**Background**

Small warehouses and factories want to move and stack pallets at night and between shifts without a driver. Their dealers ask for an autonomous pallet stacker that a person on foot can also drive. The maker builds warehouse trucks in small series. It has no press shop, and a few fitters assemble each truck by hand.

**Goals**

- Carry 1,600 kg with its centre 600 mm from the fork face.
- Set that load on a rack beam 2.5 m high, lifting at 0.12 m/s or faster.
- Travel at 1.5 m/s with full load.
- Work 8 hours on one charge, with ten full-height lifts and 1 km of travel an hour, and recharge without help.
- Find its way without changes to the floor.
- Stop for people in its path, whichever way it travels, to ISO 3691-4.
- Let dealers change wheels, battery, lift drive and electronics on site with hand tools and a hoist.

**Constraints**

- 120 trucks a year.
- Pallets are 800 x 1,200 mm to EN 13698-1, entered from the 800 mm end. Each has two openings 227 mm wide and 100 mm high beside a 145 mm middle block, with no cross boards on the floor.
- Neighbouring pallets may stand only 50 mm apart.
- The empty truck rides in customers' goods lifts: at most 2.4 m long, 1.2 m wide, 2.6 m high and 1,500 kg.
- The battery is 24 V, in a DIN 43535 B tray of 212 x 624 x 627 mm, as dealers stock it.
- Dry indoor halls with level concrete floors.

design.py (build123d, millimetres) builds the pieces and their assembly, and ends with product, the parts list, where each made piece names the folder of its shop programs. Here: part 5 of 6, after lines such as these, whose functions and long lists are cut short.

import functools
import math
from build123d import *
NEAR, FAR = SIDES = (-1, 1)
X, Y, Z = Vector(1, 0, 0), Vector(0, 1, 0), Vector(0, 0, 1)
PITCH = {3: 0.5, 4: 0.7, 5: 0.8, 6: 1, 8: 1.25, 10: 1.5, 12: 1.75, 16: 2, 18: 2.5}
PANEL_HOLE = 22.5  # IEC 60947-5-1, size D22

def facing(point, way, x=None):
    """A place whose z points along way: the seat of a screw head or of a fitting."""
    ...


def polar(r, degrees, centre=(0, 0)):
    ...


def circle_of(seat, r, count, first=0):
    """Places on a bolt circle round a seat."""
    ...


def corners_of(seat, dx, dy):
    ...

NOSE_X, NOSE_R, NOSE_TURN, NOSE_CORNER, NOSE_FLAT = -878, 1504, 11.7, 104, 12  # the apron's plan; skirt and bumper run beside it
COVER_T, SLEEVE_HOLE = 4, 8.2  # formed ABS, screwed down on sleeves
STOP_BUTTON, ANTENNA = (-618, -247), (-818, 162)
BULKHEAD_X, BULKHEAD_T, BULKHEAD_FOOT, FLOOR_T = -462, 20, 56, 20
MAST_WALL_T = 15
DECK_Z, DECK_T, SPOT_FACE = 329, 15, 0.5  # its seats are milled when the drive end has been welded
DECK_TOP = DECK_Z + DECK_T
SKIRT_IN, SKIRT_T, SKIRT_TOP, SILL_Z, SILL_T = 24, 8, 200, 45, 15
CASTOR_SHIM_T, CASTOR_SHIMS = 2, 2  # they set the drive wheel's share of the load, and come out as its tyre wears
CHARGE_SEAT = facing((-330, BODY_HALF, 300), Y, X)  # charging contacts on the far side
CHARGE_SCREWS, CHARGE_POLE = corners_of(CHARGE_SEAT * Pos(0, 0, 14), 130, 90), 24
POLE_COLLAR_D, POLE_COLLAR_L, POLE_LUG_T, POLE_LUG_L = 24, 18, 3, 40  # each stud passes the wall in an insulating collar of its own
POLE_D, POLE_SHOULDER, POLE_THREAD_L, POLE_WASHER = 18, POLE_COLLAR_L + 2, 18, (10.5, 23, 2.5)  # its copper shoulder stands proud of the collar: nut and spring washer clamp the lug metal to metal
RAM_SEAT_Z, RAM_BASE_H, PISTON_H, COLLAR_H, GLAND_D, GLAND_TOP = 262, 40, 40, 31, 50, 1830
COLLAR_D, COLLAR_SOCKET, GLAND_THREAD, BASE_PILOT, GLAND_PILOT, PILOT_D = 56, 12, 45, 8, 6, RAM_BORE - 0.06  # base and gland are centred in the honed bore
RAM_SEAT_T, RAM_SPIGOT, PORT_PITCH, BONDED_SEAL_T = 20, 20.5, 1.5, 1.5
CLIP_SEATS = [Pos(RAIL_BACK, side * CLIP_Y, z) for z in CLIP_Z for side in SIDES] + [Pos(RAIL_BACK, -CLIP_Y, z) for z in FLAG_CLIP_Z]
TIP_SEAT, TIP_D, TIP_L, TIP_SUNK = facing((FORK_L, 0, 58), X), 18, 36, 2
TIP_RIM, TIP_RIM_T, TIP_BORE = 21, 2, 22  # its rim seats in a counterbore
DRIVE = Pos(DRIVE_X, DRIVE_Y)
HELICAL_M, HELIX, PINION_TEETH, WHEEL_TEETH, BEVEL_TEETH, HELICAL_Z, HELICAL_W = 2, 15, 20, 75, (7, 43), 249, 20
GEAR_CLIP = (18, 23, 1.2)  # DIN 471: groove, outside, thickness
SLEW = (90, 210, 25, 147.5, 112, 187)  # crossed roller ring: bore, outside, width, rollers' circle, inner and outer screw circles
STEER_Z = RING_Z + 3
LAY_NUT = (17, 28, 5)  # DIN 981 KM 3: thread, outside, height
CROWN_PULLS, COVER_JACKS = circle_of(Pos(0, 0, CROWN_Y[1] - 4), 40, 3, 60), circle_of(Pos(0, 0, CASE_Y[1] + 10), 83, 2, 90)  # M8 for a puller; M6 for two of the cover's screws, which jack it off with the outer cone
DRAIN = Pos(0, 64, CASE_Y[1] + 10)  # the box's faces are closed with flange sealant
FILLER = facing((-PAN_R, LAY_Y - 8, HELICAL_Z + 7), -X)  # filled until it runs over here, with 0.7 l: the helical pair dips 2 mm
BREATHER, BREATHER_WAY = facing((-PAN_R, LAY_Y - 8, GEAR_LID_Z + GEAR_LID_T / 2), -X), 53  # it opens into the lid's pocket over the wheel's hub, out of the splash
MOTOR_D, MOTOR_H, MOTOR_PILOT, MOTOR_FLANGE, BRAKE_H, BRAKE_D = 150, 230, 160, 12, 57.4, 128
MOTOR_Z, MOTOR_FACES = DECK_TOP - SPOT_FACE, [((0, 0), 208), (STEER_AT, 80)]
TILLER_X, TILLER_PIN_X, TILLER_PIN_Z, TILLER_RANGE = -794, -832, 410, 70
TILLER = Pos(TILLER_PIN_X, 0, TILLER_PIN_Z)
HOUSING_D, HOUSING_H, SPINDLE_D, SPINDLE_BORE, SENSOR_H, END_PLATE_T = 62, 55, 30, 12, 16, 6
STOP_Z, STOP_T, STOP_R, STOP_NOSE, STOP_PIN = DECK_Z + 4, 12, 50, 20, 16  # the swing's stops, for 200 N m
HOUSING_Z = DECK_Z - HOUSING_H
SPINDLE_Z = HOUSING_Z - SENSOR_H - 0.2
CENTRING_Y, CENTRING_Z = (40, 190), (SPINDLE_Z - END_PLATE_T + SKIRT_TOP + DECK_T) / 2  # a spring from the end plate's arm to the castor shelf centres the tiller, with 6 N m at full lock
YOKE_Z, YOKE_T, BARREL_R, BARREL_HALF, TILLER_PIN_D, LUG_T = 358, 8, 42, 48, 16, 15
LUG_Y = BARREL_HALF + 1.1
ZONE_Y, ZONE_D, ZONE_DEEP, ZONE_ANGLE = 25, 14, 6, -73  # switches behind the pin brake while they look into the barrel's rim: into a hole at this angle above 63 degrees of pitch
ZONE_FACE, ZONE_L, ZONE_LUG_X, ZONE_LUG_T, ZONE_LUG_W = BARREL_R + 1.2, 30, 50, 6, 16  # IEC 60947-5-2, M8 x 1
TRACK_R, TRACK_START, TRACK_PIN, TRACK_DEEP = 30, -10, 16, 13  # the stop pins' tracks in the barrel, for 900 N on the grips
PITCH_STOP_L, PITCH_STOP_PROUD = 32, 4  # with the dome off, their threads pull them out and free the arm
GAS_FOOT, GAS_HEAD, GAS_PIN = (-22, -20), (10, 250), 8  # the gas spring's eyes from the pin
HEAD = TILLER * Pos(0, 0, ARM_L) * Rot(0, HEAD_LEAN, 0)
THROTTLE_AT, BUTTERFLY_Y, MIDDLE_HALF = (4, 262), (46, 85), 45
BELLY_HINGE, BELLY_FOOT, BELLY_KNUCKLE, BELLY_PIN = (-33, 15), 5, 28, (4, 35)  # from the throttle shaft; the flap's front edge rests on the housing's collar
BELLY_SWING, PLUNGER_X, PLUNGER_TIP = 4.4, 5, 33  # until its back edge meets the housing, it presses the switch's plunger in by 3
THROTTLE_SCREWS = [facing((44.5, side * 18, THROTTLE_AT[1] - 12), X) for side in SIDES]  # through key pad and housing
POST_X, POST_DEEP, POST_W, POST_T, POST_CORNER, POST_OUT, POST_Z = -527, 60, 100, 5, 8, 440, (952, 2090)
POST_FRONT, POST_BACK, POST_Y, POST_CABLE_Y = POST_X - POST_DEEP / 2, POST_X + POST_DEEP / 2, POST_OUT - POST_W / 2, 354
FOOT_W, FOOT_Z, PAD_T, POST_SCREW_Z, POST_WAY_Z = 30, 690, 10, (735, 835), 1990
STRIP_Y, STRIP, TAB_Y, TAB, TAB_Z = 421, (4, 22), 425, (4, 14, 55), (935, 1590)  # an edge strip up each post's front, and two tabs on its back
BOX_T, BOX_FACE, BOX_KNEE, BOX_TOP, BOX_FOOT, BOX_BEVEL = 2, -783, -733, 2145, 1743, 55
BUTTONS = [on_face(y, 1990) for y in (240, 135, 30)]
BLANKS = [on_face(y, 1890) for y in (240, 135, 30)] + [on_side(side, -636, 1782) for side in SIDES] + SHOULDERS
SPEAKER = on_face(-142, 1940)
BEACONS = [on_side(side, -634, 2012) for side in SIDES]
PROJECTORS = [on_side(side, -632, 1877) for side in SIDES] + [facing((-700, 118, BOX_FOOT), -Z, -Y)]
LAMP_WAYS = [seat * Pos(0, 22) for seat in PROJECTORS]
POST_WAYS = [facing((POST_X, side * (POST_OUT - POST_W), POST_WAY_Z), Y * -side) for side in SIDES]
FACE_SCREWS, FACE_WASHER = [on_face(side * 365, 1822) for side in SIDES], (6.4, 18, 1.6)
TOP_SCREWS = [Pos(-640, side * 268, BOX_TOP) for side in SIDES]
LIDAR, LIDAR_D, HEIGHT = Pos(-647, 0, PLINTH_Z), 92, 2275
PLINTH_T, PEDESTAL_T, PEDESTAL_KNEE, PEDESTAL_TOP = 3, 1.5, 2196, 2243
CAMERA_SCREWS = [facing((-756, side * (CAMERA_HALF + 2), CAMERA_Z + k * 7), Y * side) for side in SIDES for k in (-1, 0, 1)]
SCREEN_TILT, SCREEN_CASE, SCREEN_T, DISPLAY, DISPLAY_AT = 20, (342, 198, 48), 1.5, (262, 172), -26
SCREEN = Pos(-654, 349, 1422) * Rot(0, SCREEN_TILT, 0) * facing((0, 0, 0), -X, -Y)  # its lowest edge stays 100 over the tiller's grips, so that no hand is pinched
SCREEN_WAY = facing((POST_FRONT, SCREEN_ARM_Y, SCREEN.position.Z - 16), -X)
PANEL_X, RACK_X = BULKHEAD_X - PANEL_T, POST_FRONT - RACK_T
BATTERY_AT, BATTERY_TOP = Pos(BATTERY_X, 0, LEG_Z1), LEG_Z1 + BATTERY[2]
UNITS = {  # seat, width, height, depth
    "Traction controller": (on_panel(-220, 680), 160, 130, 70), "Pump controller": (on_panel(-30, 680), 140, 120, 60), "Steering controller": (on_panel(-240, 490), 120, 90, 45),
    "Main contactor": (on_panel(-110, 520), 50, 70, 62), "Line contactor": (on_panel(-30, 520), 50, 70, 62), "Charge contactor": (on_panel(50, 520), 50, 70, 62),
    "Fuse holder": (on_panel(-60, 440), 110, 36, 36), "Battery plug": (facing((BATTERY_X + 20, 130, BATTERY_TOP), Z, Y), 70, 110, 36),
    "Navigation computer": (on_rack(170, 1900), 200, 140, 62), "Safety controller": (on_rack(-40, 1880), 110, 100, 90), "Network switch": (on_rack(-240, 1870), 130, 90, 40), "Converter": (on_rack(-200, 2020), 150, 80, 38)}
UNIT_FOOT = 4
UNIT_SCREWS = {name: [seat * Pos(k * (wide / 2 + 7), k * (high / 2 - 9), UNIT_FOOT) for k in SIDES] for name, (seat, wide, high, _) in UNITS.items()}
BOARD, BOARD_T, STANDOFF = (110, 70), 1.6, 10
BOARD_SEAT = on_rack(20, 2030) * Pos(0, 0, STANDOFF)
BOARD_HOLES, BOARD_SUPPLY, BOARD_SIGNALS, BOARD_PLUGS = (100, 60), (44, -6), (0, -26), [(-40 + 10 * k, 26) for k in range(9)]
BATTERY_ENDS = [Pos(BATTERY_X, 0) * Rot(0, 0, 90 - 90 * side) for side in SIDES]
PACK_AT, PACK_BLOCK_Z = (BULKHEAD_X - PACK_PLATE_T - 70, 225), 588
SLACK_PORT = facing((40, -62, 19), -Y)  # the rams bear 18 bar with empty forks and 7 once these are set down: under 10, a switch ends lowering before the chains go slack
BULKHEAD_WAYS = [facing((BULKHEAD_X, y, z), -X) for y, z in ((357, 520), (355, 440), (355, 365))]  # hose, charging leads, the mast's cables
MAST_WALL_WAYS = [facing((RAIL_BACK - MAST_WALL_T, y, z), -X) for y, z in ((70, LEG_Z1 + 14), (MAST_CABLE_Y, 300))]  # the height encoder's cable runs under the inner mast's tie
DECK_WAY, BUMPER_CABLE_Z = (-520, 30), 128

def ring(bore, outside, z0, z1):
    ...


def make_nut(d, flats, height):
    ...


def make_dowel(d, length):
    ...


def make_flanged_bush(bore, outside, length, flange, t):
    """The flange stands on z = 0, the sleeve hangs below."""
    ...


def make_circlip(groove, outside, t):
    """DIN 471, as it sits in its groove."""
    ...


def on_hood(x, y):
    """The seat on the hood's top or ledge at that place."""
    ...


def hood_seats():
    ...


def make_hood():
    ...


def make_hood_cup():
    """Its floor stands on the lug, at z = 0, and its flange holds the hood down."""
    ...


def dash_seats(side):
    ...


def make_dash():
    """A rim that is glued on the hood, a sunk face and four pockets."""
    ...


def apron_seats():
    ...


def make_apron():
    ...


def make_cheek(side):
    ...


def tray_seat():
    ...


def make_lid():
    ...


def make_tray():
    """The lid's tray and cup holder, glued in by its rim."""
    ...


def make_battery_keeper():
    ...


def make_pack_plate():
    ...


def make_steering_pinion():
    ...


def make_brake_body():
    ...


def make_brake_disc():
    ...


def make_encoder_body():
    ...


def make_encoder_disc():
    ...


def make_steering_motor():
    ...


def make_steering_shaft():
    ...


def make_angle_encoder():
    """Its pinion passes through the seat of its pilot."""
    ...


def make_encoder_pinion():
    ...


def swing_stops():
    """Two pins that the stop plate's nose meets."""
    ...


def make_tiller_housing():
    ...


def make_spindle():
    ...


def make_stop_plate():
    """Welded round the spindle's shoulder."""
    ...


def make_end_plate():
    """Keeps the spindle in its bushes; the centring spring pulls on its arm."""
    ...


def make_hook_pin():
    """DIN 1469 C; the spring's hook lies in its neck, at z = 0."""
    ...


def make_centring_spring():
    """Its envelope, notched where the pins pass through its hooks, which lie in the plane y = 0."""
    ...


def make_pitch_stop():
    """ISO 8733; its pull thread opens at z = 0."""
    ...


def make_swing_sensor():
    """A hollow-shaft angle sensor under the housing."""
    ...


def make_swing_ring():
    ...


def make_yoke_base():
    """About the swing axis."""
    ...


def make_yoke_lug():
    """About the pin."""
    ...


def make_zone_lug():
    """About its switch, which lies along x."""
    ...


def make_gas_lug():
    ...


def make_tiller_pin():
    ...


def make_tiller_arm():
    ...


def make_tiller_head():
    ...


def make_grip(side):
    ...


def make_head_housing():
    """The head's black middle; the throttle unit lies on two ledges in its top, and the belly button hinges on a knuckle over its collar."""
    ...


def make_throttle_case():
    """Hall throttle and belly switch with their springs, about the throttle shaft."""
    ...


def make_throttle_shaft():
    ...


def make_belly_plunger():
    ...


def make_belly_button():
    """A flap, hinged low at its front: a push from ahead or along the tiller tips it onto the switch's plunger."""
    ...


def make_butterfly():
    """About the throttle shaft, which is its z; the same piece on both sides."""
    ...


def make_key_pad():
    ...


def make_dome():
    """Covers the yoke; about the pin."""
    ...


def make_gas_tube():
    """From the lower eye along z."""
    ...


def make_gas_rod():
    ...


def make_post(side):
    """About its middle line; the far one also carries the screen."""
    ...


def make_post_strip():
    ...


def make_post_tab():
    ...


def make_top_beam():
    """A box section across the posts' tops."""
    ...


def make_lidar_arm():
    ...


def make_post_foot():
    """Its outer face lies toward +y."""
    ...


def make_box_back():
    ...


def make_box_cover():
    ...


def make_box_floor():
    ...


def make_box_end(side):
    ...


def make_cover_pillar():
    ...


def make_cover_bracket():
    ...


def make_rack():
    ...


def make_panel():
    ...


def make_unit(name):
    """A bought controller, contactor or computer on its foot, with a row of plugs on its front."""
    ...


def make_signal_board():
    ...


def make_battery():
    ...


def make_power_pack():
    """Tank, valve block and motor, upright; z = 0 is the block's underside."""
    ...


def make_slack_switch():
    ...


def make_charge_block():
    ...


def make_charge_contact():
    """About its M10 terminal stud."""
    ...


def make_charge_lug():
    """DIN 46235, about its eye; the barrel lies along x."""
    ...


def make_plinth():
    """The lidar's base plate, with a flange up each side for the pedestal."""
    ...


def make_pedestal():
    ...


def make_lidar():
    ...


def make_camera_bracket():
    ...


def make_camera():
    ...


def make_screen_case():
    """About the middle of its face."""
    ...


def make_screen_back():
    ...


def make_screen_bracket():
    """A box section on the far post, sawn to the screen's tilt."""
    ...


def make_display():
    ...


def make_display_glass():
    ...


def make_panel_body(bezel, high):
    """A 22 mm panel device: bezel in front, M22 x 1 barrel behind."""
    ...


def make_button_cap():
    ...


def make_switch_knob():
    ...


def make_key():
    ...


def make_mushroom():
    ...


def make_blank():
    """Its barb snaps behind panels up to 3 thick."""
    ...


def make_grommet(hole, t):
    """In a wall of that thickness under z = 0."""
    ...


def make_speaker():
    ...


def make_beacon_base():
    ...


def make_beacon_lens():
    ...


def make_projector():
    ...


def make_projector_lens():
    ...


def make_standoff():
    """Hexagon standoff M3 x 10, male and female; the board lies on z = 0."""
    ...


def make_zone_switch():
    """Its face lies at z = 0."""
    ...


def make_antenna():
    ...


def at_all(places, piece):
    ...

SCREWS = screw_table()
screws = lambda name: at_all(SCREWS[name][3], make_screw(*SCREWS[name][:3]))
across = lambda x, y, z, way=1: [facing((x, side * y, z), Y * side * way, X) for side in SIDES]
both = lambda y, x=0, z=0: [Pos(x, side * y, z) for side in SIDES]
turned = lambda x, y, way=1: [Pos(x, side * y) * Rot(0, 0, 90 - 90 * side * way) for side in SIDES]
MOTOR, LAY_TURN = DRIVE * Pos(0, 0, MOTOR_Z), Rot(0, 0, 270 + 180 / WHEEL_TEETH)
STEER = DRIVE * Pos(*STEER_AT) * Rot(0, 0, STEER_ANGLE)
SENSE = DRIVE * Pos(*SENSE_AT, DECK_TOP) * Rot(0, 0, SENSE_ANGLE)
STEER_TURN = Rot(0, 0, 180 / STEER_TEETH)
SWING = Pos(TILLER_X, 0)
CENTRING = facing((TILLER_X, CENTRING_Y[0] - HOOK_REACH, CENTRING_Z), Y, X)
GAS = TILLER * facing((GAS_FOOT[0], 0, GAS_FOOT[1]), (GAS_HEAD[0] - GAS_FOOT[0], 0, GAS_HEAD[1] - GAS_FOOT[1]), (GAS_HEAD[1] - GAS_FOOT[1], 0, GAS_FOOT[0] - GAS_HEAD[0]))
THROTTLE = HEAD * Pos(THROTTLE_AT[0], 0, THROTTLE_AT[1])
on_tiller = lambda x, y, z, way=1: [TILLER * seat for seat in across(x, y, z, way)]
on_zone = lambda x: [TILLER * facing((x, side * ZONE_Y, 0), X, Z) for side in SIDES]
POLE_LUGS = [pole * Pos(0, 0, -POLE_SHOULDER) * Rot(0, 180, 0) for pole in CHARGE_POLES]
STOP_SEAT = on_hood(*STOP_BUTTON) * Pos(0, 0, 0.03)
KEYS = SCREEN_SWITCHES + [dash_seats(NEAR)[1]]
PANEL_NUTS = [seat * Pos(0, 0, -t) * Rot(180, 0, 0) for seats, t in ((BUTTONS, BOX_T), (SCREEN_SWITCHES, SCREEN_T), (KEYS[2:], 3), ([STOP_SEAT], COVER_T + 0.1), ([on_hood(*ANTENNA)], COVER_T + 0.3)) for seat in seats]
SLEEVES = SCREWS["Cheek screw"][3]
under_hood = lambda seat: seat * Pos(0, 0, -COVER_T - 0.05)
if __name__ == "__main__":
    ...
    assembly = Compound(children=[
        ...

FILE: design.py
        *screws("Motor screw"),  # Motor screw
        MOTOR * Pos(0, 0, MOTOR_H) * make_brake_body(),  # Brake body-1
        MOTOR * Pos(0, 0, MOTOR_H) * Rot(0, 0, 90) * make_brake_disc(),  # Brake disc-1
        *screws("Brake screw"),  # Brake screw
        MOTOR * Pos(0, 0, MOTOR_H + BRAKE_H) * make_encoder_body(),  # Encoder body-1
        MOTOR * Pos(0, 0, MOTOR_H + BRAKE_H) * Rot(0, 0, 90) * make_encoder_disc(),  # Encoder disc-1
        *screws("Encoder screw"),  # Encoder screw
        STEER * Pos(0, 0, MOTOR_Z) * make_steering_motor(),  # Steering motor-1
        STEER * Pos(0, 0, MOTOR_Z) * STEER_TURN * make_steering_shaft(),  # Steering shaft-1
        STEER * Pos(0, 0, STEER_Z) * STEER_TURN * make_steering_pinion(),  # Steering pinion-1
        *at_all([STEER * facing((0, 0, STEER_Z - 0.05), -Z), DRIVE * facing((0, 0, HELICAL_Z - 0.05), -Z)], make_circlip(*GEAR_CLIP)),  # Gear circlip
        *screws("Steering screw"),  # Steering screw
        SENSE * make_angle_encoder(),  # Angle encoder-1
        SENSE * STEER_TURN * make_encoder_pinion(),  # Encoder pinion-1
        *screws("Angle encoder screw"),  # Angle encoder screw
        SWING * Pos(0, 0, HOUSING_Z) * make_tiller_housing(),  # Tiller housing-1
        *at_all([SWING * Pos(0, 0, DECK_Z), SWING * Pos(0, 0, HOUSING_Z) * Rot(180, 0, 0)], make_flanged_bush(30, 34, 26, 42, 2)),  # Swing bush
        *at_all([Pos(*p, DECK_Z - DECK_T) for p in swing_stops()], make_dowel(STOP_PIN, 32)),  # Swing stop
        SWING * make_spindle(),  # Spindle-1
        SWING * Pos(0, 0, HOUSING_Z) * make_swing_sensor(),  # Swing sensor-1
        SWING * Pos(0, 0, HOUSING_Z) * make_swing_ring(),  # Swing ring-1
        *screws("Sensor screw"),  # Sensor screw
        SWING * Pos(0, 0, STOP_Z) * make_stop_plate(),  # Stop plate-1
        SWING * Pos(0, 0, SPINDLE_Z) * make_end_plate(),  # End plate-1
        *at_all([facing((TILLER_X, y, CENTRING_Z), way) for y, way in zip(CENTRING_Y, (Z, -Z))], make_hook_pin()),  # Hook pin
        CENTRING * make_centring_spring(),  # Centring spring-1
        *screws("Spindle screw"),  # Spindle screw
        SWING * make_yoke_base(),  # Yoke base-1
        *at_all([TILLER * p for p in both(LUG_Y + LUG_T / 2)], make_yoke_lug()),  # Yoke lug
        *at_all([TILLER * p for p in both(7.5)], make_gas_lug()),  # Gas lug
        *at_all(on_tiller(polar(TRACK_R, TRACK_START)[0], LUG_Y + LUG_T + PITCH_STOP_PROUD, polar(TRACK_R, TRACK_START)[1], -1), make_pitch_stop()),  # Pitch stop
        *at_all([TILLER * p for p in both(ZONE_Y, ZONE_LUG_X)], make_zone_lug()),  # Zone lug
        *at_all(on_zone(ZONE_FACE), make_zone_switch()),  # Zone switch
        *at_all(on_zone(ZONE_LUG_X + ZONE_LUG_T), make_nut(8, 13, 4)),  # Zone nut
        TILLER * facing((0, 0, 0), Y) * make_tiller_pin(),  # Tiller pin-1
        *at_all(on_tiller(0, LUG_Y + LUG_T + 0.15, 0), make_circlip(15.2, 21, 1)),  # Tiller circlip
        TILLER * make_dome(),  # Dome-1
        *screws("Dome screw"),  # Dome screw
        TILLER * make_tiller_arm(),  # Tiller arm-1
        *at_all(on_tiller(0, BARREL_HALF, 0), make_flanged_bush(16, 18, 17, 24, 1)),  # Pitch bush
        GAS * make_gas_rod(),  # Gas spring rod-1
        GAS * make_gas_tube(),  # Gas spring tube-1
        TILLER * facing((GAS_FOOT[0], -10, GAS_FOOT[1]), Y) * make_dowel(GAS_PIN, 20),  # Gas foot pin-1
        TILLER * facing((GAS_HEAD[0], -27.5, GAS_HEAD[1]), Y) * make_dowel(GAS_PIN, 55),  # Gas head pin-1
        HEAD * make_tiller_head(),  # Tiller head-1
        HEAD * make_grip(NEAR),  # Near grip-1
        HEAD * make_grip(FAR),  # Far grip-1
        *screws("Grip screw"),  # Grip screw
        HEAD * make_head_housing(),  # Head housing-1
        *screws("Head screw"),  # Head screw
        HEAD * make_key_pad(),  # Key pad-1
        THROTTLE * make_throttle_case(),  # Throttle case-1
        *screws("Throttle screw"),  # Throttle screw
        THROTTLE * make_throttle_shaft(),  # Throttle shaft-1
        THROTTLE * Pos(PLUNGER_X, 0) * make_belly_plunger(),  # Belly plunger-1
        THROTTLE * make_belly_button(),  # Belly button-1
        *at_all([THROTTLE * seat for seat in across(BELLY_HINGE[0], 3, BELLY_HINGE[1])], make_dowel(*BELLY_PIN)),  # Belly pin
        *at_all([THROTTLE * facing((0, side * BUTTERFLY_Y[0], 0), Y * side, X * -side) for side in SIDES], make_butterfly()),  # Butterfly
        Pos() * make_hood(),  # Hood-1
        Pos() * make_dash(),  # Dash-1
        *at_all([under_hood(seat) for seat in hood_seats()], make_hood_cup()),  # Hood cup
        *screws("Hood screw"),  # Hood screw
        Pos() * make_apron(),  # Apron-1
        *at_all([seat * Pos(0, 0, -SKIRT_IN) for seat in apron_seats()], ring(6.2, 12, 0.02, SKIRT_IN - COVER_T - 0.1)),  # Apron spacer
        *screws("Apron screw"),  # Apron screw
        Pos() * make_cheek(NEAR),  # Near cheek-1
        Pos() * make_cheek(FAR),  # Far cheek-1
        *screws("Cheek screw"),  # Cheek screw
        *at_all([seat * Pos(0, 0, -1) for seat in SLEEVES], make_flanged_bush(6.2, 8, COVER_T + 1.2, 14, 1)),  # Cover sleeve
        *at_all(LAMP_WAYS, make_grommet(10, BOX_T)),  # Lamp grommet
        *at_all(POST_WAYS, make_grommet(32, POST_T)),  # Post grommet
        SCREEN_WAY * make_grommet(20, POST_T),  # Screen grommet-1
        *at_all(BULKHEAD_WAYS, make_grommet(36, BULKHEAD_T)),  # Bulkhead grommet
        *at_all(MAST_WALL_WAYS, make_grommet(20, MAST_WALL_T)),  # Wall grommet
        Pos(*DECK_WAY, DECK_TOP) * make_grommet(40, DECK_T),  # Deck grommet-1
        facing((NOSE_X + SKIRT_IN, 0, BUMPER_CABLE_Z), -X) * make_grommet(24, SKIRT_T + 0.1),  # Skirt grommet-1
        SWING * Pos(0, 0, SPINDLE_Z) * ring(10, SPINDLE_BORE + 0.08, -END_PLATE_T, 0),  # Cable bush-1
        Pos() * make_lid(),  # Lid-1
        tray_seat() * make_tray(),  # Tray-1
        STOP_SEAT * ring(PANEL_HOLE, 64, 0, 1),  # Stop label-1
        STOP_SEAT * Pos(0, 0, 1) * make_panel_body(24, 16),  # Stop switch-1
        STOP_SEAT * Pos(0, 0, 1) * make_mushroom(),  # Stop mushroom-1
        on_hood(*ANTENNA) * Pos(0, 0, 0.2) * make_antenna(),  # Antenna-1
        *at_all(turned(POST_X, POST_OUT - FOOT_W / 2), make_post_foot()),  # Post foot
        Pos(POST_X, -POST_Y) * make_post(NEAR),  # Near post-1
        Pos(POST_X, POST_Y) * make_post(FAR),  # Far post-1
        *screws("Post screw"),  # Post screw
        *at_all(both(STRIP_Y), make_post_strip()),  # Post strip
        *screws("Strip screw"),  # Strip screw
        *screws("Tie screw"),  # Tie screw
        *at_all([p for z in TAB_Z for p in both(TAB_Y, 0, z)], make_post_tab()),  # Post tab
        Pos() * make_top_beam(),  # Top beam-1
        Pos() * make_lidar_arm(),  # Lidar arm-1
        Pos() * make_box_back(),  # Box back-1
        Pos() * make_rack(),  # Rack-1
        *screws("Rack screw"),  # Rack screw
        *at_all([facing((RACK_X, s.position.Y, s.position.Z), -X) for s in FACE_SCREWS], make_cover_pillar()),  # Cover pillar
        *screws("Pillar screw"),  # Pillar screw
        *at_all([Pos(0, s.position.Y) for s in TOP_SCREWS], make_cover_bracket()),  # Cover bracket
        *screws("Bracket screw"),  # Bracket screw
        Pos() * make_box_cover(),  # Box cover-1
        Pos() * make_box_floor(),  # Box floor-1
        Pos() * make_box_end(NEAR),  # Near box end-1
        Pos() * make_box_end(FAR),  # Far box end-1
        *at_all(FACE_SCREWS, ring(*FACE_WASHER[:2], 0, FACE_WASHER[2])),  # Face washer
        *screws("Face screw"),  # Face screw
        *screws("Top screw"),  # Top screw
        *at_all(BUTTONS, make_panel_body(28, 11)),  # Button body
        BUTTONS[0] * make_button_cap(),  # Yellow cap-1
        BUTTONS[1] * make_button_cap(),  # Green cap-1
        BUTTONS[2] * make_button_cap(),  # Red cap-1
        *at_all(KEYS, make_panel_body(29, 8)),  # Key switch
        *at_all(KEYS[::2], make_switch_knob()),  # Key knob
        KEYS[1] * make_key(),  # Key-1
        *at_all(PANEL_NUTS, make_nut(22, 25, 3)),  # Panel nut
        *at_all(BLANKS + dash_seats(FAR) + dash_seats(NEAR)[:1], make_blank()),  # Blank
        SPEAKER * make_speaker(),  # Speaker-1
        *at_all(BEACONS, make_beacon_base()),  # Beacon base
        *at_all(BEACONS, make_beacon_lens()),  # Beacon lens
        *at_all(PROJECTORS, make_projector()),  # Projector
        *at_all(PROJECTORS, make_projector_lens()),  # Projector lens
        *screws("Lamp screw"),  # Lamp screw
        *screws("Projector screw"),  # Projector screw
        Pos() * make_plinth(),  # Plinth-1
        Pos() * make_camera_bracket(),  # Camera bracket-1
        Pos() * make_camera(),  # Camera-1
        *screws("Camera screw"),  # Camera screw
        LIDAR * make_lidar(),  # Lidar-1
        *screws("Lidar screw"),  # Lidar screw
        Pos() * make_pedestal(),  # Pedestal-1
        *screws("Pedestal screw"),  # Pedestal screw
        Pos() * make_screen_bracket(),  # Screen bracket-1

        SCREEN * make_screen_back(),  # Screen back-1
        SCREEN * make_screen_case(),  # Screen case-1
        SCREEN * Pos(DISPLAY_AT, 0) * make_display(),  # Display-1
        SCREEN * Pos(DISPLAY_AT, 0) * make_display_glass(),  # Display glass-1
        *screws("Display screw"),  # Display screw
        UNITS["Navigation computer"][0] * make_unit("Navigation computer"),  # Navigation computer-1
        UNITS["Safety controller"][0] * make_unit("Safety controller"),  # Safety controller-1
        UNITS["Network switch"][0] * make_unit("Network switch"),  # Network switch-1
        UNITS["Converter"][0] * make_unit("Converter"),  # Converter-1
        *screws("Box unit screw"),  # Box unit screw
        *at_all(corners_of(BOARD_SEAT, *BOARD_HOLES), make_standoff()),  # Standoff
        BOARD_SEAT * make_signal_board(),  # Signal board-1
        *screws("Board screw"),  # Board screw
        Pos() * make_panel(),  # Controller plate-1
        *screws("Panel screw"),  # Panel screw
        UNITS["Traction controller"][0] * make_unit("Traction controller"),  # Traction controller-1
        UNITS["Pump controller"][0] * make_unit("Pump controller"),  # Pump controller-1
        UNITS["Steering controller"][0] * make_unit("Steering controller"),  # Steering controller-1
        UNITS["Main contactor"][0] * make_unit("Main contactor"),  # Main contactor-1
        UNITS["Line contactor"][0] * make_unit("Line contactor"),  # Line contactor-1
        UNITS["Charge contactor"][0] * make_unit("Charge contactor"),  # Charge contactor-1
        UNITS["Fuse holder"][0] * make_unit("Fuse holder"),  # Fuse holder-1
        UNITS["Battery plug"][0] * make_unit("Battery plug"),  # Battery plug-1
        *screws("Drive unit screw"),  # Drive unit screw
        Pos(*PACK_AT, PACK_BLOCK_Z) * make_power_pack(),  # Power pack-1
        Pos(*PACK_AT, PACK_BLOCK_Z) * SLACK_PORT * make_slack_switch(),  # Slack switch-1
        Pos() * make_pack_plate(),  # Pack plate-1
        *screws("Pack plate screw"),  # Pack plate screw
        *screws("Pack screw"),  # Pack screw
        BATTERY_AT * make_battery(),  # Battery-1
        *screws("Plug screw"),  # Plug screw
        *at_all([end * Pos(0, 0, BATTERY_TOP) for end in BATTERY_ENDS], make_battery_keeper()),  # Battery keeper
        *screws("Battery screw"),  # Battery screw
        CHARGE_SEAT * make_charge_block(),  # Charge block-1
        *at_all([CHARGE_SEAT * Rot(0, 0, turn) * Pos(0, CHARGE_POLE) for turn in (0, 180)], make_charge_contact()),  # Charge contact
        *screws("Charge screw"),  # Charge screw
        *at_all(POLE_LUGS, make_charge_lug()),  # Charge lug
        *at_all([lug * Pos(0, 0, POLE_LUG_T) for lug in POLE_LUGS], ring(*POLE_WASHER[:2], 0, POLE_WASHER[2])),  # Pole washer
        *at_all([lug * Pos(0, 0, POLE_LUG_T + POLE_WASHER[2]) for lug in POLE_LUGS], make_nut(10, 16, 8.4)),  # Pole nut
    ])


    # ============================================================ product
    def each(name, count):
        return [f"{name}-{k + 1}" for k in range(count)]

    def one(*names):
        return [f"{name}-1" for name in names]

    def pair(*names):
        return [copy for name in names for copy in each(name, 2)]

    def all_screws(*names):
        return [copy for name in names for copy in each(name, len(SCREWS[name][3]))]

    def made(material, finish, *names, **more):
        return {name: {"folder": name.lower().replace(" ", "_"), "material": material, "finish": finish, **more} for name in names}

    def bought(what, finish, material, **parts):
        return {name.replace("_", " "): {"bought": what, "finish": finish, "material": material, "grams": grams} for name, grams in parts.items()}

    def thread(d, start, end, male=False, pitch=None):
        return {"male": male, "d": d, "pitch": pitch or PITCH[d], "from": list(start), "to": list(end)}

    def threads_at(seats, d, depth, start=0):
        return [thread(d, (seat * Pos(0, 0, -start)).position, (seat * Pos(0, 0, -depth)).position) for seat in seats]

    S355, S235, DC01, ALU = "structural steel S355", "mild steel S235", "steel DC01", "aluminium 6061-T6"
    GREY, BLACK, BLUE = "#404040 paint", "#262626 paint", "#5056a4 paint"
    DARK, VIOLET, STEEL, ZINC = "#2c2c2c plastic", "#5056a4 plastic", "ground steel", "zinc steel"
    pieces = {
        **made(S355, GREY, "Cross member", "Leg", "Floor", "Bulkhead", "Mast wall", "Deck", "Console", "Sill", "Castor shelf", "Rocker", "Rail lip", "Rail head", "Stiffener", "Crossbar",
               "Inner tie", "Upper tie", "Bridge", "Bridge gusset", "Pulley plate", "Chain guard", "Ram seat", "Ram base", "Ram barrel", "Ram collar", "Carriage plate", "Carriage bracket", "Chain lug", "Fork", "Fork nose",
               "Fork heel", "Fork bar", "Foot stub", "Carriage stub", "Pulley stub", "Tiller housing", "Spindle", "Stop plate", "Yoke base", "Yoke lug", "Gas lug", "Zone lug"),
        **made("case-hardening steel 16MnCr5", GREY, "Outer rail", "Carriage track", "Mast track"),
        **made(S235, GREY, "Skirt", "Cheek lug", "Hood lug", "Ledge lug", "Hood bar", "Post pad", "Bumper deck", "Bumper back", "Bumper cheek", "Bumper band", "Bumper top", "Post foot", "Near post", "Far post", "Guard clip",
               "Edge backing", "Battery stay", "Top beam", "Lidar arm", "Post strip", "Post tab"),
        **made(S235, ZINC, "Battery keeper", "Pack plate"), **made(DC01, ZINC, "Castor shim"), **made(DC01, "steel", "Pinion shim"),
        **made(S235, BLUE, "Near side wall", "Far side wall"), **made(DC01, BLUE, "Near side cap", "Far side cap"),
        **made(DC01, BLACK, "Box cover", "Box floor", "Near box end", "Far box end", "Box back", "Plinth", "Pedestal", "Camera bracket", "Screen back", "Screen case"), **made(S235, BLACK, "Screen bracket"),
        **made(S355, GREY, "Ram clamp"), **made(S355, BLACK, "Flag plate", "Finger guard"), **made(DC01, ZINC, "Cover bracket"), **made(S235, ZINC, "End plate"), **made("spring steel", "blackened steel", "Centring spring"),
        **made("steel C45", ZINC, "Rocker pin", "Load axle", "Top pin", "Tiller pin"), **made("steel C45", "blackened steel", "Pulley", "Ram gland", "Crown spacer", "Cone spacer"), **made("cast iron", "cast iron", "Piston"),
        **made("hardened shaft steel", "chrome", "Ram rod"), **made("alloy steel 42CrMo4", "steel", "Wheel shaft", "Ring gear"), **made("case-hardening steel 16MnCr5", "steel", "Helical wheel", "Helical pinion", "Steering pinion", "Seal sleeve"),
        **made(ALU, "aluminium", "Gear pan", "Gear lid", "Bevel case", "Case cover", "Cartridge", "Rack", "Controller plate", "Cover pillar"), **made("aluminium A356", BLUE, "Tiller arm", "Tiller head"),
        **made("ABS", DARK, "Hood", "Lid", "Dash", "Tray"), **made("ABS", VIOLET, "Apron", "Near cheek", "Far cheek"),
        **made("PA12", DARK, "Near grip", "Far grip", "Head housing", "Dome", "Cable sheave"), **made("PA12", VIOLET, "Belly button", "Butterfly"), **made("FR4", "green", "Signal board"),
        **{name: {"bought": f"{standard} M{d}x{length}", "finish": ZINC if name == "Strip screw" else "blackened steel"} for name, (standard, d, length, _) in SCREWS.items()},
        "Anchor nut": {"bought": "ISO4032 M12"}, "Jam nut": {"bought": "ISO4035 M12"}, "Zone nut": {"bought": "ISO4035 M8x1"}, "Pole nut": {"bought": "ISO4032 M10", "finish": "brass"},
        "Pan dowel": {"bought": "ISO2338 8x45"}, "Ram dowel": {"bought": "ISO2338 5x20"}, "Swing stop": {"bought": "ISO2338 16x32"}, "Belly pin": {"bought": "ISO2338 4x35"}, "Gas foot pin": {"bought": "ISO2338 8x20"}, "Gas head pin": {"bought": "ISO2338 8x55"},
        "Load bearing inner": {"bought": "BEARING 6204"}, "Load bearing outer": {"bought": "BEARING 6204"},  # 2RS, sealed and greased for life
        **bought("polyurethane load roller 85 x 80 on a steel sleeve, for 6204 bearings, 600 kg", "#f0a010 plastic", "steel and polyurethane", Load_roller=1150),
        **bought("dowel pin with pull thread ISO 8733 16 x 32, M8", STEEL, "steel", Pitch_stop=45), **bought("grooved pin with neck DIN 1469 C 6 x 30", ZINC, "steel", Hook_pin=6),
        **bought("shim ring DIN 988 20 x 28 x 2", ZINC, "steel", Load_shim=5), **bought("shim rings DIN 988 30 x 42, a pack of 2", ZINC, "steel", Guide_shim=11),
        **bought("shim rings DIN 988 30 x 42, a pack of 1", "steel", "steel", Crown_shim=5),
        **bought("swivel castor 150 x 50 with top plate, polyurethane tread, 800 kg", ZINC, "steel", Castor_plate=1200, Castor_fork=1300),
        **bought("swivel castor 150 x 50 with top plate, polyurethane tread, 800 kg", "#f0a010 plastic", "iron and polyurethane", Castor_wheel=2400),
        **bought("polyurethane drive wheel 230 x 90, five holes, 1400 kg", "#f0a010 plastic", "iron and polyurethane", Drive_wheel=9500),
        **bought("mast roller bearing 71.6 x 30 x 28 with thrust pad, 45 kN static", STEEL, "bearing steel", Guide_hub=250),
        **bought("mast roller bearing 71.6 x 30 x 28 with thrust pad, 45 kN static", "#f0a010 paint", "bearing steel", Guide_tyre=480),
        **bought("wrapped bush 36 x 40 x 20", "bronze", "steel, bronze and PTFE", Rod_bush=37), **bought("wrapped bush 30 x 34 x 25", "bronze", "steel, bronze and PTFE", Pulley_bush=38),
        **bought("wrapped bush 20 x 22 x 8", "bronze", "steel, bronze and PTFE", Rocker_bush=4),
        **bought("flanged bush 30 x 34 x 26", "bronze", "steel, bronze and PTFE", Swing_bush=45), **bought("flanged bush 16 x 18 x 17", "bronze", "steel, bronze and PTFE", Pitch_bush=8),
        **bought("shaft circlip DIN 471 30 x 1.5", "blackened steel", "spring steel", Pulley_circlip=3), **bought("shaft circlip DIN 471 16 x 1", "blackened steel", "spring steel", Tiller_circlip=1),
        **bought("shaft circlip DIN 471 19 x 1.2", "blackened steel", "spring steel", Gear_circlip=1), **bought("shaft circlip DIN 471 20 x 1.2", "blackened steel", "spring steel", Axle_circlip=1.3),
        **bought("anchor bolt M12 with end links of leaf chain BL444, 44.5 kN", "blackened steel", "alloy steel", Chain_anchor=230),
        **bought("symmetric u-cup piston seal 30 x 40 x 7, polyurethane, 400 bar", "#2f6fb0 rubber", "polyurethane rubber 93 shore a", Piston_seal=3.7),
        **bought("split piston wear ring 37 x 40 x 8", "black plastic", "glass-filled acetal", Wear_ring=2.2), **bought("push-in elbow M5 for 6 mm tube, with captive seal", "black plastic", "brass and PBT", Leak_elbow=5),
        **bought("self-centring bonded seal M12, 18 x 1.5", ZINC, "steel and NBR", Bonded_seal=1.5),
        **bought("rod wiper seal 36 x 46 x 7, NBR", "black rubber", "rubber NBR", Rod_wiper=6), **bought("hose-burst valve M16 x 1.5 with captive seal and swivel elbow, 250 bar", ZINC, "steel", Burst_valve=140),
        **bought("bolted crossed roller bearing 90 x 210 x 25, static 76.8 kN", STEEL, "bearing steel", Slew_outer_ring=3041, Slew_inner_ring=1859),
        **bought("tapered roller bearing ISO 355 3CC (30205), 25 x 52, 30.8 kN", STEEL, "bearing steel 100Cr6", Small_cup=50, Small_cone=100), **bought("tapered roller bearing ISO 355 3DB (30207), 35 x 72, 54 kN", STEEL, "bearing steel 100Cr6", Large_cup=110, Large_cone=220),
        **bought("rotary shaft seal 50 x 65 x 8, type A, fkm", "black rubber", "rubber FKM", Motor_seal=24), **bought("rotary shaft seal 50 x 72 x 8, type A, nbr", "black rubber", "rubber", Wheel_seal=35),
        **bought("sealing end cap 52 x 7, nbr", "black rubber", "rubber", End_cap=18), **bought("parallel key DIN 6885 A 8 x 7 x 25", "steel", "steel C45", Shaft_key=10),
        **bought("magnetic screw plug M10 x 1 with captive seal", ZINC, "steel", Drain_plug=8, Filler_plug=8), **bought("gearbox breather plug M8 x 1", "brass", "brass", Breather=9),
        **bought("self-locking slotted bearing nut M17 x 1, 28 x 5", "steel", "steel", Lay_nut=13), **bought("large washer ISO 7093 M6, 6.4 x 18 x 1.6", ZINC, "steel", Face_washer=3), **bought("large washer ISO 7093 M10, 10.5 x 30 x 2.5", ZINC, "steel", Shaft_washer=12),
        **bought("spiral bevel reducer set 7:43, lapped pinion shaft and crown wheel with puller threads, 450 N m", "steel", "case-hardened steel", Layshaft=430, Crown_wheel=2100),
        **bought("AC traction motor 24 V 2.3 kW, 3250 rpm, 6.8 N m, 20 N m peak, IP54", "#30343a paint", "aluminium, iron and copper", Motor_stator=13500),
        **bought("AC traction motor 24 V 2.3 kW, 3250 rpm, 6.8 N m, 20 N m peak, IP54", "steel", "steel", Motor_rotor=8500),
        **bought("spring-applied brake 16 N m, 24 V, bore 20, 128 x 57.4, flange", ZINC, "steel", Brake_body=3100, Brake_disc=255),
        **bought("keyed hollow-shaft safety encoder 24 V, PL d, 1024 periods, with a sin/cos and an incremental output", "black plastic", "aluminium", Encoder_body=160, Encoder_disc=30),
        **bought("brushless steering gear motor 24 V 300 W, planetary 40:1, 32 N m, encoder", "#30343a paint", "aluminium, iron and copper", Steering_motor=4200, Steering_shaft=300),
        **bought("two-channel absolute multi-turn slewing ring encoder 24 V with a pinion of 18 teeth, module 2.5, CANopen Safety", "aluminium", "aluminium", Angle_encoder=320),
        **bought("two-channel absolute multi-turn slewing ring encoder 24 V with a pinion of 18 teeth, module 2.5, CANopen Safety", "black plastic", "acetal and steel", Encoder_pinion=90),
        **bought("hollow-shaft Hall angle sensor 24 V, bore 30, two channels", "black plastic", "PBT", Swing_sensor=45, Swing_ring=25),
        **bought("gas spring with eyes 10/22, stroke 100, 284 extended, 1200 N, damped", "black paint", "steel", Gas_spring_tube=230), **bought("gas spring with eyes 10/22, stroke 100, 284 extended, 1200 N, damped", "chrome", "steel", Gas_spring_rod=90),
        **bought("tiller switch unit 24 V: Hall throttle and belly switch, with return springs", "black plastic", "PA6-GF30", Throttle_case=130, Throttle_shaft=60, Belly_plunger=5),
        **bought("key pad 24 V for lift, lower and horn", "black plastic", "PBT", Key_pad=60), **bought("inductive switch M8 x 1, 30 long, 24 V, 2 mm on all metals", "steel", "stainless steel 303", Zone_switch=9),
        **bought("flat inductive proximity sensor 24 V, 10 mm range", "black plastic", "PBT", Mast_switch=20), **bought("draw-wire absolute encoder 3 m, 24 V, CANopen", "aluminium", "aluminium", Height_encoder=450),
        **bought("3D pallet camera with load sensor 24 V 8 W", BLACK, "aluminium", Pallet_camera=450), **bought("3D obstacle camera 24 V 4 W", GREY, "aluminium", Camera=140),
        **bought("navigation laser scanner 24 V 7 W, 360 degrees", BLACK, "aluminium", Lidar=950), **bought("safety laser scanner 24 V 5 W, 270 degrees", BLACK, "aluminium", Low_scanner=400),
        **bought("photoelectric fork-tip sensor M18 x 1, 24 V, 300 mm range, with test input", "steel", "brass and PMMA", Tip_sensor=40),
        **bought("pressure-sensitive safety edge 18 x 22 with T foot, 8k2", "#3c3c3c rubber", "rubber EPDM", Safety_edge=700),
        **bought("carrier rail C 25 x 10 for safety edges, bent to order", GREY, "aluminium 6063-T6", Edge_rail=340),
        **bought("hydraulic power pack 24 V 3 kW, 10.6 l/min, 200 bar, 5 l tank, with relief, check, lowering and descent valves", "#30343a paint", "steel, aluminium and oil", Power_pack=21000),
        **bought("lithium iron phosphate traction battery 24 V 270 Ah in a DIN 43535 B tray, with protection and thermistor", "#30343a paint", "steel and cells", Battery=212000),
        **bought("AC traction controller 24 V 350 A, CAN, with key input, precharge, brake and contactor outputs", "black plastic", "aluminium", Traction_controller=1700),
        **bought("pump controller 24 V 250 A, CAN, with key input, precharge and valve output", "black plastic", "aluminium", Pump_controller=1200), **bought("steering controller 24 V 50 A, CAN, with key input and precharge", "black plastic", "aluminium", Steering_controller=600),
        **bought("contactor 24 V 400 A with coil diode and mirror contact", "black plastic", "copper and PBT", Main_contactor=640, Line_contactor=640, Charge_contactor=640),
        **bought("pressure switch M10 x 1, 24 V, opens under 10 bar, for 250 bar", ZINC, "steel and PBT", Slack_switch=55), **bought("fuse holder with 300 A, 50 A and 15 A fuses", "black plastic", "bakelite", Fuse_holder=180),
        **bought("battery connector 320 A, keyed, socket and plug", "red plastic", "PC", Battery_plug=520), **bought("fanless navigation computer 24 V 40 W", "aluminium", "aluminium", Navigation_computer=1900),
        **bought("two-channel safety controller 24 V 6 W, with speed monitor, contactor feedback and relay outputs", "yellow plastic", "PC", Safety_controller=520), **bought("network switch with 2.4 and 5.8 GHz radio 24 V 8 W", BLACK, "steel", Network_switch=480),
        **bought("isolated DC converter 24 V to 24 V 200 W", "aluminium", "aluminium", Converter=600), **bought("touch display 10 inch, 24 V 10 W", "#1c1c1c plastic", "PC-ABS", Display=1100),
        **bought("touch display 10 inch, 24 V 10 W", "#e8e8e4 plastic", "glass", Display_glass=60), **bought("charging contact block 150 A", "black plastic", "PA6-GF30", Charge_block=360), **bought("cable lug DIN 46235, 35 mm2, M10", "tin", "copper", Charge_lug=22),
        **bought("charging contact block 150 A", "copper", "copper", Charge_contact=165), **bought("conical spring washer DIN 6796 M10, 10.5 x 23 x 2.5, tightened flat", ZINC, "spring steel", Pole_washer=6.5),
        **bought("hexagon standoff M3 x 10, male and female", "brass", "brass C360", Standoff=2),
        **bought("flanged compression limiter 6.2 x 8 x 4.2, flange 14", "blackened steel", "steel", Cover_sleeve=1.6), **bought("cable bush 10 x 12 x 6", "black plastic", "PA6", Cable_bush=0.3),
        **bought("recessed cup washer M6, 15.6 x 5, flange 22", "blackened steel", "steel", Hood_cup=4),
        **bought("grommet for a 10 mm hole", "black rubber", "rubber EPDM", Lamp_grommet=1), **bought("grommet for a 20 mm hole", "black rubber", "rubber EPDM", Screen_grommet=2),
        **bought("grommet for a 32 mm hole", "black rubber", "rubber EPDM", Post_grommet=2), **bought("grommet for a 24 mm hole", "black rubber", "rubber EPDM", Skirt_grommet=2),
        **bought("sleeve grommet for a 36 mm hole", "black rubber", "rubber EPDM", Bulkhead_grommet=5), **bought("sleeve grommet for a 20 mm hole", "black rubber", "rubber EPDM", Wall_grommet=2),
        **bought("sleeve grommet for a 40 mm hole", "black rubber", "rubber EPDM", Deck_grommet=5), **bought("sleeve grommet for an 8 mm hole", "black rubber", "rubber EPDM", Fork_grommet=2),
        **bought("aluminium spacer 6.2 x 12 x 20", "aluminium", ALU, Apron_spacer=4), **bought("emergency stop switch 24 V with red 40 mm mushroom, for a 22 mm hole, 2 NC", "white plastic", "PA6", Stop_switch=40),
        **bought("emergency stop switch 24 V with red 40 mm mushroom, for a 22 mm hole, 2 NC", "#d81414 plastic", "PA6", Stop_mushroom=15), **bought("emergency stop legend disc 64 mm", "#e6e014 plastic", "PC", Stop_label=3),
        **bought("lit push button 22 mm, 24 V", "white plastic", "PA6", Button_body=25), **bought("lit push button 22 mm, 24 V", "#d8d014 plastic", "PC", Yellow_cap=4),
        **bought("lit push button 22 mm, 24 V", "#10a818 plastic", "PC", Green_cap=4), **bought("lit push button 22 mm, 24 V", "#d81414 plastic", "PC", Red_cap=4),
        **bought("key selector switch 22 mm, 24 V", "chrome", "zinc", Key_switch=45, Key_knob=10, Key=14), **bought("panel nut M22 x 1", ZINC, "brass", Panel_nut=4), **bought("hole plug 22 mm, flat", "#484848 plastic", "PA6", Blank=2),
        **bought("puck antenna 2.4 and 5.8 GHz, M22 stud", "#a8a8a8 plastic", "ASA", Antenna=60), **bought("voice sounder 24 V 5 W, brass inserts", DARK, "ABS", Speaker=150),
        **bought("LED beacon 24 V 2 W, brass inserts", "#d8d8d8 plastic", "PC", Beacon_base=70), **bought("LED beacon 24 V 2 W, brass inserts", "#18e018 plastic", "PC", Beacon_lens=30),
        **bought("LED warning line projector 24 V 6 W on its bracket", BLACK, "aluminium", Projector=260), **bought("LED warning line projector 24 V 6 W on its bracket", "#d82020 plastic", "PC", Projector_lens=4)}
    below = facing((0, 0, 0), -Z, X)
    panel_thread = [thread(22, (0, 0, 0), (0, 0, -18), True, 1)]
    for name, threads in {
            "Slew inner ring": threads_at(circle_of(Pos(0, 0, SLEW[2]), SLEW[4] / 2, 12), 8, SLEW[2]), "Motor stator": threads_at(circle_of(Pos(0, 0, MOTOR_H), 56, 3, 90), 6, 16),
            "Brake body": threads_at(circle_of(Pos(0, 0, BRAKE_H), 36, 2), 4, 10), "Steering motor": threads_at(circle_of(below, 28, 4, 45), 5, 14),
            "Low scanner": threads_at(circle_of(below, 18, 2), 4, 10), "Lidar": threads_at(circle_of(below, 34, 4, 45), 5, PLINTH_T + 12, PLINTH_T), "Camera": threads_at(CAMERA_SCREWS, 3, 11, 2),
            "Display": threads_at(corners_of(facing((0, 0, -SCREEN_CASE[2]), -Z, X), 200, 110), 4, 10), "Speaker": threads_at([facing((k * 32, k * 32, 0), -Z) for k in SIDES], 4, 10),
            "Beacon base": threads_at(circle_of(Pos(0, 0, 6), 29, 3, 60), 4, 6), "Projector": threads_at(circle_of(below, 12, 2), 4, 4),
            "Power pack": threads_at([facing((70, k * 41, 19), X) for k in SIDES], 10, 18) + [thread(10, SLACK_PORT.position, SLACK_PORT.position + Y * 12, False, 1)],
            "Throttle case": threads_at([Pos(-THROTTLE_AT[0], 0, -THROTTLE_AT[1]) * seat for seat in THROTTLE_SCREWS], 4, 27, 16.5), "Battery": threads_at([BATTERY_AT.inverse() * seat for seat in UNIT_SCREWS["Battery plug"]], 5, 14, UNIT_FOOT),
            "Standoff": [thread(3, (0, 0, 0), (0, 0, -7)), thread(3, (0, 0, -STANDOFF), (0, 0, -STANDOFF - 6), True)], "Chain anchor": [thread(12, (0, 0, -55), (0, 0, 90), True)],
            "Drain plug": [thread(10, (0, 0, 0), (0, 0, -8), True, 1)], "Case cover": [thread(10, DRAIN.position, DRAIN.position - Z * 15, False, 1), *threads_at(COVER_JACKS, 6, 10)],
            "Crown wheel": threads_at(CROWN_PULLS, 8, 10), "Pitch stop": threads_at([below], 8, 12), "Slack switch": [thread(10, (0, 0, 0), (0, 0, -8), True, 1)],
            "Filler plug": [thread(10, (0, 0, 0), (0, 0, -8), True, 1)], "Gear pan": [thread(10, FILLER.position, FILLER.position + X * 10, False, 1)],
            "Breather": [thread(8, (0, 0, 0), (0, 0, -7), True, 1)], "Gear lid": [thread(8, BREATHER.position, BREATHER.position + X * 10, False, 1)],
            "Layshaft": [thread(LAY_NUT[0], (0, 0, HELICAL_Z + HELICAL_W - 2), (0, 0, HELICAL_Z + HELICAL_W + LAY_NUT[2] + 1.5), True, 1)], "Lay nut": [thread(LAY_NUT[0], (0, 0, 0), (0, 0, LAY_NUT[2]), False, 1)],
            "Tip sensor": [thread(TIP_D, (0, 0, -TIP_RIM_T), (0, 0, -TIP_L), True, 1)],
            "Fork nose": [thread(TIP_D, TIP_SEAT.position - X * (TIP_SUNK + TIP_RIM_T), TIP_SEAT.position - X * (TIP_SUNK + TIP_L + 2), False, 1)],
            "Zone switch": [thread(8, (0, 0, 0), (0, 0, ZONE_L), True, 1)], "Zone lug": [thread(8, (0, 0, 0), (ZONE_LUG_T, 0, 0), False, 1)],
            "Charge contact": [thread(10, (0, 0, -POLE_SHOULDER), (0, 0, -POLE_SHOULDER - POLE_THREAD_L), True)], "Leak elbow": [thread(5, (0, 0, 0), (0, 0, -4), True)],
            "Burst valve": [thread(16, (0, 0, 0), (0, 0, 14), True, PORT_PITCH)], "Panel nut": [thread(22, (0, 0, 0), (0, 0, 3), False, 1)],
            "Button body": panel_thread, "Key switch": panel_thread, "Stop switch": panel_thread, "Antenna": panel_thread,
            "Ram base": [thread(16, (0, 0, -RAM_SPIGOT), (0, 0, 20 - RAM_SPIGOT), False, PORT_PITCH)],
            "Ram collar": [thread(GLAND_THREAD, (0, 0, 12), (0, 0, COLLAR_H), False, PORT_PITCH)], "Ram gland": [thread(GLAND_THREAD, (0, 0, 14), (0, 0, COLLAR_H - 3), True, PORT_PITCH)]}.items():
        pieces[name]["threads"] = threads
    for name in ("Pulley circlip", "Tiller circlip", "Gear circlip", "Axle circlip", "Wear ring"):
        pieces[name]["flexible"] = True

    def join(kind, *pairs):
        """Each pair is two copies, or two lists that go together in step, or a list and one copy."""
        lists = [[[side] if isinstance(side, str) else side for side in two] for two in pairs]
        return [[a[k * len(a) // max(len(a), len(b))], b[k * len(b) // max(len(a), len(b))], kind] for a, b in lists for k in range(max(len(a), len(b)))]

    def sides(name):
        return [f"Near {name}-1", f"Far {name}-1"]

    def put(copies, way, travel):
        return [{"put": [copies] if isinstance(copies, str) else copies, "from": list(way), "travel": travel}]

    def put_by(copies, *path):
        return [{"put": [copies] if isinstance(copies, str) else copies, "path": [list(move) for move in path]}]

    def put_sides(copies, travel, way=1):
        """Copies that alternate near and far, from outside, or from the middle."""
        return put(copies[::2], Y * -way, travel) + put(copies[1::2], Y * way, travel)

    def put_on(copies, seats, travel, way=1):
        """Each copy along its seat's axis; those that come the same way go in together."""
        ways = [tuple(round(v, 4) + 0.0 for v in Plane(seat).z_dir * way) for seat in seats]
        return [step for w in dict.fromkeys(ways) for step in put([c for c, v in zip(copies, ways) if v == w], w, travel)]

    def drive_in(*names):
        return [step for name in names for step in put_on(all_screws(name), SCREWS[name][3], SCREWS[name][2] + 2)]

    def aside(name, first, *steps):
        return [{"group": name, "steps": [{"put": first if isinstance(first, list) else [first]}, *(step for some in steps for step in some)]}]

    def guide(k):
        return [f"Guide hub-{k}", f"Guide tyre-{k}"]

    def roller_parts(k, *names):
        return [f"{name}-{2 * k - i}" for name in names for i in (1, 0)]

    WALLS, POSTS, CHEEKS = sides("side wall"), sides("post"), sides("cheek")
    LIPS, STUBS, HEELS, BARS = each("Rail lip", 4), each("Carriage stub", 4), each("Fork heel", 4), each("Fork bar", 4)
    STAYS, TABS = each("Battery stay", 4), each("Post tab", 4)
    CLIPS, NUTS, BLANK = each("Guard clip", len(CLIP_SEATS)), each("Panel nut", 8), each("Blank", 10)
    # Steel weldments are MAG welded, thin sheet and the tiller TIG welded.
    joins = join("weld", (pair("Leg"), "Cross member-1"), (one("Floor", "Mast wall") + pair("Outer rail") + WALLS, "Cross member-1"), (one("Floor", "Deck", "Castor shelf") + WALLS, "Bulkhead-1"),
                 (WALLS + pair("Outer rail") + one("Finger guard"), "Mast wall-1"), (WALLS, "Deck-1"), (WALLS, "Floor-1"), (WALLS, "Skirt-1"), (WALLS, "Hood bar-1"), (sides("side cap"), WALLS), (pair("Post pad"), WALLS),
                 (each("Cheek lug", 4), WALLS), (pair("Hood lug"), "Hood bar-1"), (pair("Ledge lug") + one("Deck", "Tiller housing"), "Console-1"), (one("Sill", "Castor shelf"), "Skirt-1"),
                 *[(copies, pair("Outer rail")) for copies in (LIPS[:2], LIPS[2:], pair("Rail head"), pair("Stiffener"), pair("Ram seat"), CLIPS[:2], CLIPS[2:4], CLIPS[4:6], "Crossbar-1")],
                 (pair("Stiffener"), pair("Rail head")), (one("Flag plate") + CLIPS[6:], "Outer rail-1"), (pair("Ram seat"), LIPS[:2]), (pair("Ram seat"), LIPS[2:]), (STAYS[:2], WALLS), (STAYS[2:], WALLS), (STAYS, "Bulkhead-1"),
                 *[(copies, pair("Carriage track")) for copies in (pair("Mast track"), pair("Foot stub"), pair("Bridge gusset"), *one("Inner tie", "Upper tie", "Bridge"))], (pair("Pulley plate", "Bridge gusset"), "Bridge-1"),
                 *[(pair(name), pair("Pulley plate")) for name in ("Pulley stub", "Bridge gusset", "Chain guard")],
                 (pair("Ram base"), pair("Ram barrel")), (pair("Ram collar"), pair("Ram barrel")),
                 (pair("Carriage bracket", "Chain lug", "Fork") + HEELS, "Carriage plate-1"), (STUBS[:2], pair("Carriage bracket")), (STUBS[2:], pair("Carriage bracket")), (pair("Chain lug"), pair("Carriage bracket")),
                 (pair("Fork nose"), pair("Fork")), (HEELS, pair("Fork")), (BARS, pair("Fork")),
                 *[(one("Bumper back") + pair("Bumper cheek"), copy) for copy in one("Bumper deck", "Bumper top")], ("Bumper band-1", "Bumper top-1"), ("Edge backing-1", "Bumper deck-1"), (one("Spindle") + pair("Yoke lug", "Gas lug", "Zone lug"), "Yoke base-1"), ("Stop plate-1", "Spindle-1"), ("Tiller head-1", "Tiller arm-1"),
                 (POSTS + one("Lidar arm"), "Top beam-1"), (TABS[:2], POSTS), (TABS[2:], POSTS),
                 (pair("Post foot"), POSTS), (POSTS, "Box back-1"), (one("Far post", "Screen back"), "Screen bracket-1"), ("Camera bracket-1", "Plinth-1"), *[(sides("box end"), copy) for copy in one("Box cover", "Box floor")], ("Box floor-1", "Box cover-1"))
    joins += join("press", (each("Rocker bush", 4), each("Rocker", 4)), (each("Load bearing outer", 8), each("Load roller", 4)),
                  (each("Load bearing inner", 8), each("Load axle", 4)), (each("Guide hub", 8)[2:], pair("Foot stub") + STUBS), (pair("Pulley bush"), pair("Pulley")), (pair("Rod bush"), pair("Ram gland")),
                  (pair("Rod wiper"), pair("Ram gland")), (pair("Ram dowel"), pair("Ram base")), (pair("Swing bush"), "Tiller housing-1"), (pair("Swing stop"), "Console-1"), (pair("Pitch stop"), pair("Yoke lug")), (pair("Pitch bush") + one("Gas head pin"), "Tiller arm-1"),
                  (pair("Gas lug"), "Gas foot pin-1"), ("Motor seal-1", "Gear lid-1"), ("Seal sleeve-1", "Motor rotor-1"), (one("Large cup", "Wheel seal"), "Bevel case-1"), (pair("Small cup"), "Cartridge-1"), (pair("Pan dowel"), "Gear pan-1"), (["Small cup-3", "End cap-1"], "Case cover-1"),
                  (pair("Small cone"), "Layshaft-1"), (["Large cone-1", "Small cone-3", "Crown wheel-1"], "Wheel shaft-1"), ("Cable bush-1", "End plate-1"),
                  (pair("Hook pin"), one("End plate", "Castor shelf")), (pair("Belly pin"), "Head housing-1"))
    joins += join("press", (pair("Piston seal"), pair("Piston")))
    joins += join("press", ("Swing ring-1", "Spindle-1"), ("Encoder disc-1", "Motor rotor-1"))
    joins += join("press", (pair("Charge contact"), "Charge block-1"))
    joins += join("glue", ("Dash-1", "Hood-1"), ("Tray-1", "Lid-1"), (pair("Butterfly"), "Throttle shaft-1"), (sides("grip"), "Tiller head-1"))
    joins += join("snap", (pair("Tiller circlip"), "Tiller pin-1"), (pair("Pulley circlip"), pair("Pulley stub")), (pair("Gear circlip"), one("Steering shaft", "Motor rotor")),
                  (each("Axle circlip", 8), each("Load axle", 4)), (pair("Fork grommet"), "Carriage plate-1"),
                  (BLANK[:3], "Box cover-1"), (BLANK[3:5], sides("box end")), (BLANK[5:7], sides("box end")), (BLANK[7:], "Dash-1"),
                  (each("Lamp grommet", 3), sides("box end") + one("Box floor")), (pair("Post grommet"), POSTS), ("Screen grommet-1", "Far post-1"),
                  (each("Bulkhead grommet", 3), "Bulkhead-1"), (pair("Wall grommet"), "Mast wall-1"), (one("Deck grommet", "Skirt grommet"), one("Deck", "Skirt")))
    joins += join("rests", ("Lid-1", one("Bulkhead", "Mast wall")))

    # The drive end is welded first, and the deck's seats are milled in it before it is joined to mast and legs.
    frame = aside("drive end", "Bulkhead-1", put(one("Deck", "Castor shelf"), -X, 60), put_sides(WALLS, 90), put("Console-1", -Z, 40), put("Tiller housing-1", -Z, 40), put("Skirt-1", -X, 320), put("Sill-1", -Z, 40),
                  put("Hood bar-1", -X, 40), put(each("Cheek lug", 4) + pair("Hood lug"), -X, 80), put_sides(pair("Ledge lug"), 40), put_sides(pair("Post pad"), 40))
    frame += [{"put": one("Cross member")}] + put(pair("Leg"), X, 60) + put(pair("Outer rail"), Z, 60) + put_sides(LIPS, 60) + put(pair("Rail head"), Z, 60) + put(pair("Stiffener"), X, 60) + put_sides(pair("Ram seat"), 80)
    frame += put(one("Crossbar", "Flag plate", "Mast wall") + CLIPS, -X, 80) + put("Finger guard-1", -X, 40) + put("Floor-1", -X, 60) + put("@drive end", -X, 320)
    frame += put(STAYS[:2], Z, 860) + put(STAYS[2:], Z, 240) + put(sides("side cap"), Z, 40) + drive_in("Side screw")
    frame += put(each("Bulkhead grommet", 3) + pair("Wall grommet") + one("Skirt grommet"), -X, 26) + put("Deck grommet-1", Z, 22)
    running_gear = []
    for n in (1, 2):
        for k in (2 * n - 1, 2 * n):
            near, far = zip(*[roller_parts(k, name) for name in ("Load bearing inner", "Load bearing outer")])
            running_gear += aside(f"roller {k}", f"Load roller-{k}", put(f"Load axle-{k}", Y, 110), put(list(near), -Y, 40), put(list(far), Y, 40), put_sides(roller_parts(k, "Load shim"), 20))
        running_gear += aside(f"tandem {n}", f"Rocker-{2 * n - 1}", put([f"@roller {2 * n - 1}", f"@roller {2 * n}"], Y, 30), put(f"Rocker-{2 * n}", Y, 30), put_sides(roller_parts(n, "Rocker bush"), 15),
                              put_sides(each("Axle circlip", 4 * n)[-4:], 10))
        running_gear += put(f"@tandem {n}", Z, 100) + put_sides(roller_parts(n, "Rocker pin"), 30)
    running_gear += drive_in("Rocker screw") + [step for shim in each("Castor shim", CASTOR_SHIMS) for step in put(shim, -Z, 220)]
    running_gear += put(one("Castor plate", "Castor fork", "Castor wheel"), -Z, 220) + drive_in("Castor screw")
    drive = put(one("Slew outer ring", "Slew inner ring"), -Z, 320) + drive_in("Slew screw") + put(one("Steering motor", "Steering shaft"), Z, 70) + drive_in("Steering screw") + put("Steering pinion-1", -Z, 40) + put("Gear circlip-1", -Z, 10)
    drive += put("Ring gear-1", -Z, 300) + put(one("Angle encoder", "Encoder pinion"), Z, 70) + drive_in("Angle encoder screw")
    drive += aside("gear lid", "Gear lid-1", put("Motor seal-1", Z, 20), put("Breather-1", -X, 15)) + put_by("@gear lid", Z * -50, Y * 30, Z * -220) + drive_in("Ring screw")
    drive += aside("cartridge", "Cartridge-1", put("Small cup-1", -Z, 20), put("Small cup-2", Z, 20))

    drive += aside("layshaft", "Layshaft-1", put("Small cone-1", Z, 90), put("Cone spacer-1", Z, 75), put("@cartridge", Z, 90), put("Small cone-2", Z, 50))
    drive += aside("gear pan", "Gear pan-1", put(pair("Pan dowel"), Z, 40))
    drive += aside("gearbox", "Bevel case-1", put("Large cup-1", -Y, 40), put("Large cone-1", -Y, 40), put("Wheel seal-1", -Y, 20),
                   put("Wheel shaft-1", -Y, 120), put("Crown shim-1", Y, 60), put_by("Shaft key-1", X * 8, Y * 60), put("Crown wheel-1", Y, 60), put("Crown spacer-1", Y, 30), put("Case cover-1", Y, 30), drive_in("Cover screw"),
                   put("Small cup-3", Y, 40), put("Small cone-3", Y, 40), put("Shaft washer-1", Y, 25), drive_in("Shaft screw"), put(one("End cap", "Drain plug"), Y, 15), put("@gear pan", Z, 40), put("Pinion shim-1", Z, 40),
                   put("@layshaft", Z, 115), drive_in("Case screw", "Cartridge screw"), put("Helical wheel-1", Z, 30), put("Lay nut-1", Z, 10), put("Filler plug-1", -X, 15))
    drive += put("@gearbox", -Z, 280) + drive_in("Pan screw", "Pan rim screw") + put_by("Drive wheel-1", Y * -30, Z * -240) + put_by(all_screws("Wheel screw"), Y * -95, Z * -200)
    meshing = {"lead": math.pi * HELICAL_M * PINION_TEETH / math.sin(math.radians(HELIX)), "at": list(DRIVE.position)}  # the pinion turns as it slides into the wheel
    drive += aside("motor", one("Motor stator", "Motor rotor"), put("Seal sleeve-1", -Z, 45), put("Helical pinion-1", -Z, 40), put("Gear circlip-2", -Z, 10))
    drive += [step | meshing for step in put_by("@motor", Z * (HELICAL_W + 1), Z * 90)] + put_by(all_screws("Motor screw"), Z * 280, X * -300)
    drive += put(one("Brake body", "Brake disc"), Z, 90) + drive_in("Brake screw") + put(one("Encoder body", "Encoder disc"), Z, 40) + drive_in("Encoder screw")
    mast = put("Height encoder-1", Z, 40) + drive_in("Height encoder screw")
    for k in (1, 2, 3, 4):
        mast += aside(f"anchor {k}", f"Chain anchor-{k}", put(f"Jam nut-{k}", -Z, 130))
    mast += put(["@anchor 1", "@anchor 2"], Z, 240) + put(pair("Anchor nut"), -Z, 60)
    on_stub = lambda k: put(f"Guide shim-{k}", Y * (-1) ** k, 40) + put(guide(k), Y * (-1) ** k, 40)
    mast += aside("carriage", "Carriage plate-1", put(pair("Fork"), X, 30), put(BARS, -Z, 60), put(pair("Fork nose"), X, 30), put(HEELS, Z, 100), put(pair("Carriage bracket"), -X, 30), put(pair("Chain lug"), -X, 120),
                  put_sides(STUBS, 30), *[on_stub(k) for k in (5, 6, 7, 8)], put(pair("Fork grommet"), -X, 46), put(pair("Tip sensor"), X, 52), put("Pallet camera-1", -X, 50), drive_in("Pallet camera screw"),
                  put(["@anchor 3", "@anchor 4"], Z, 90), put(["Anchor nut-3", "Anchor nut-4"], -Z, 60))
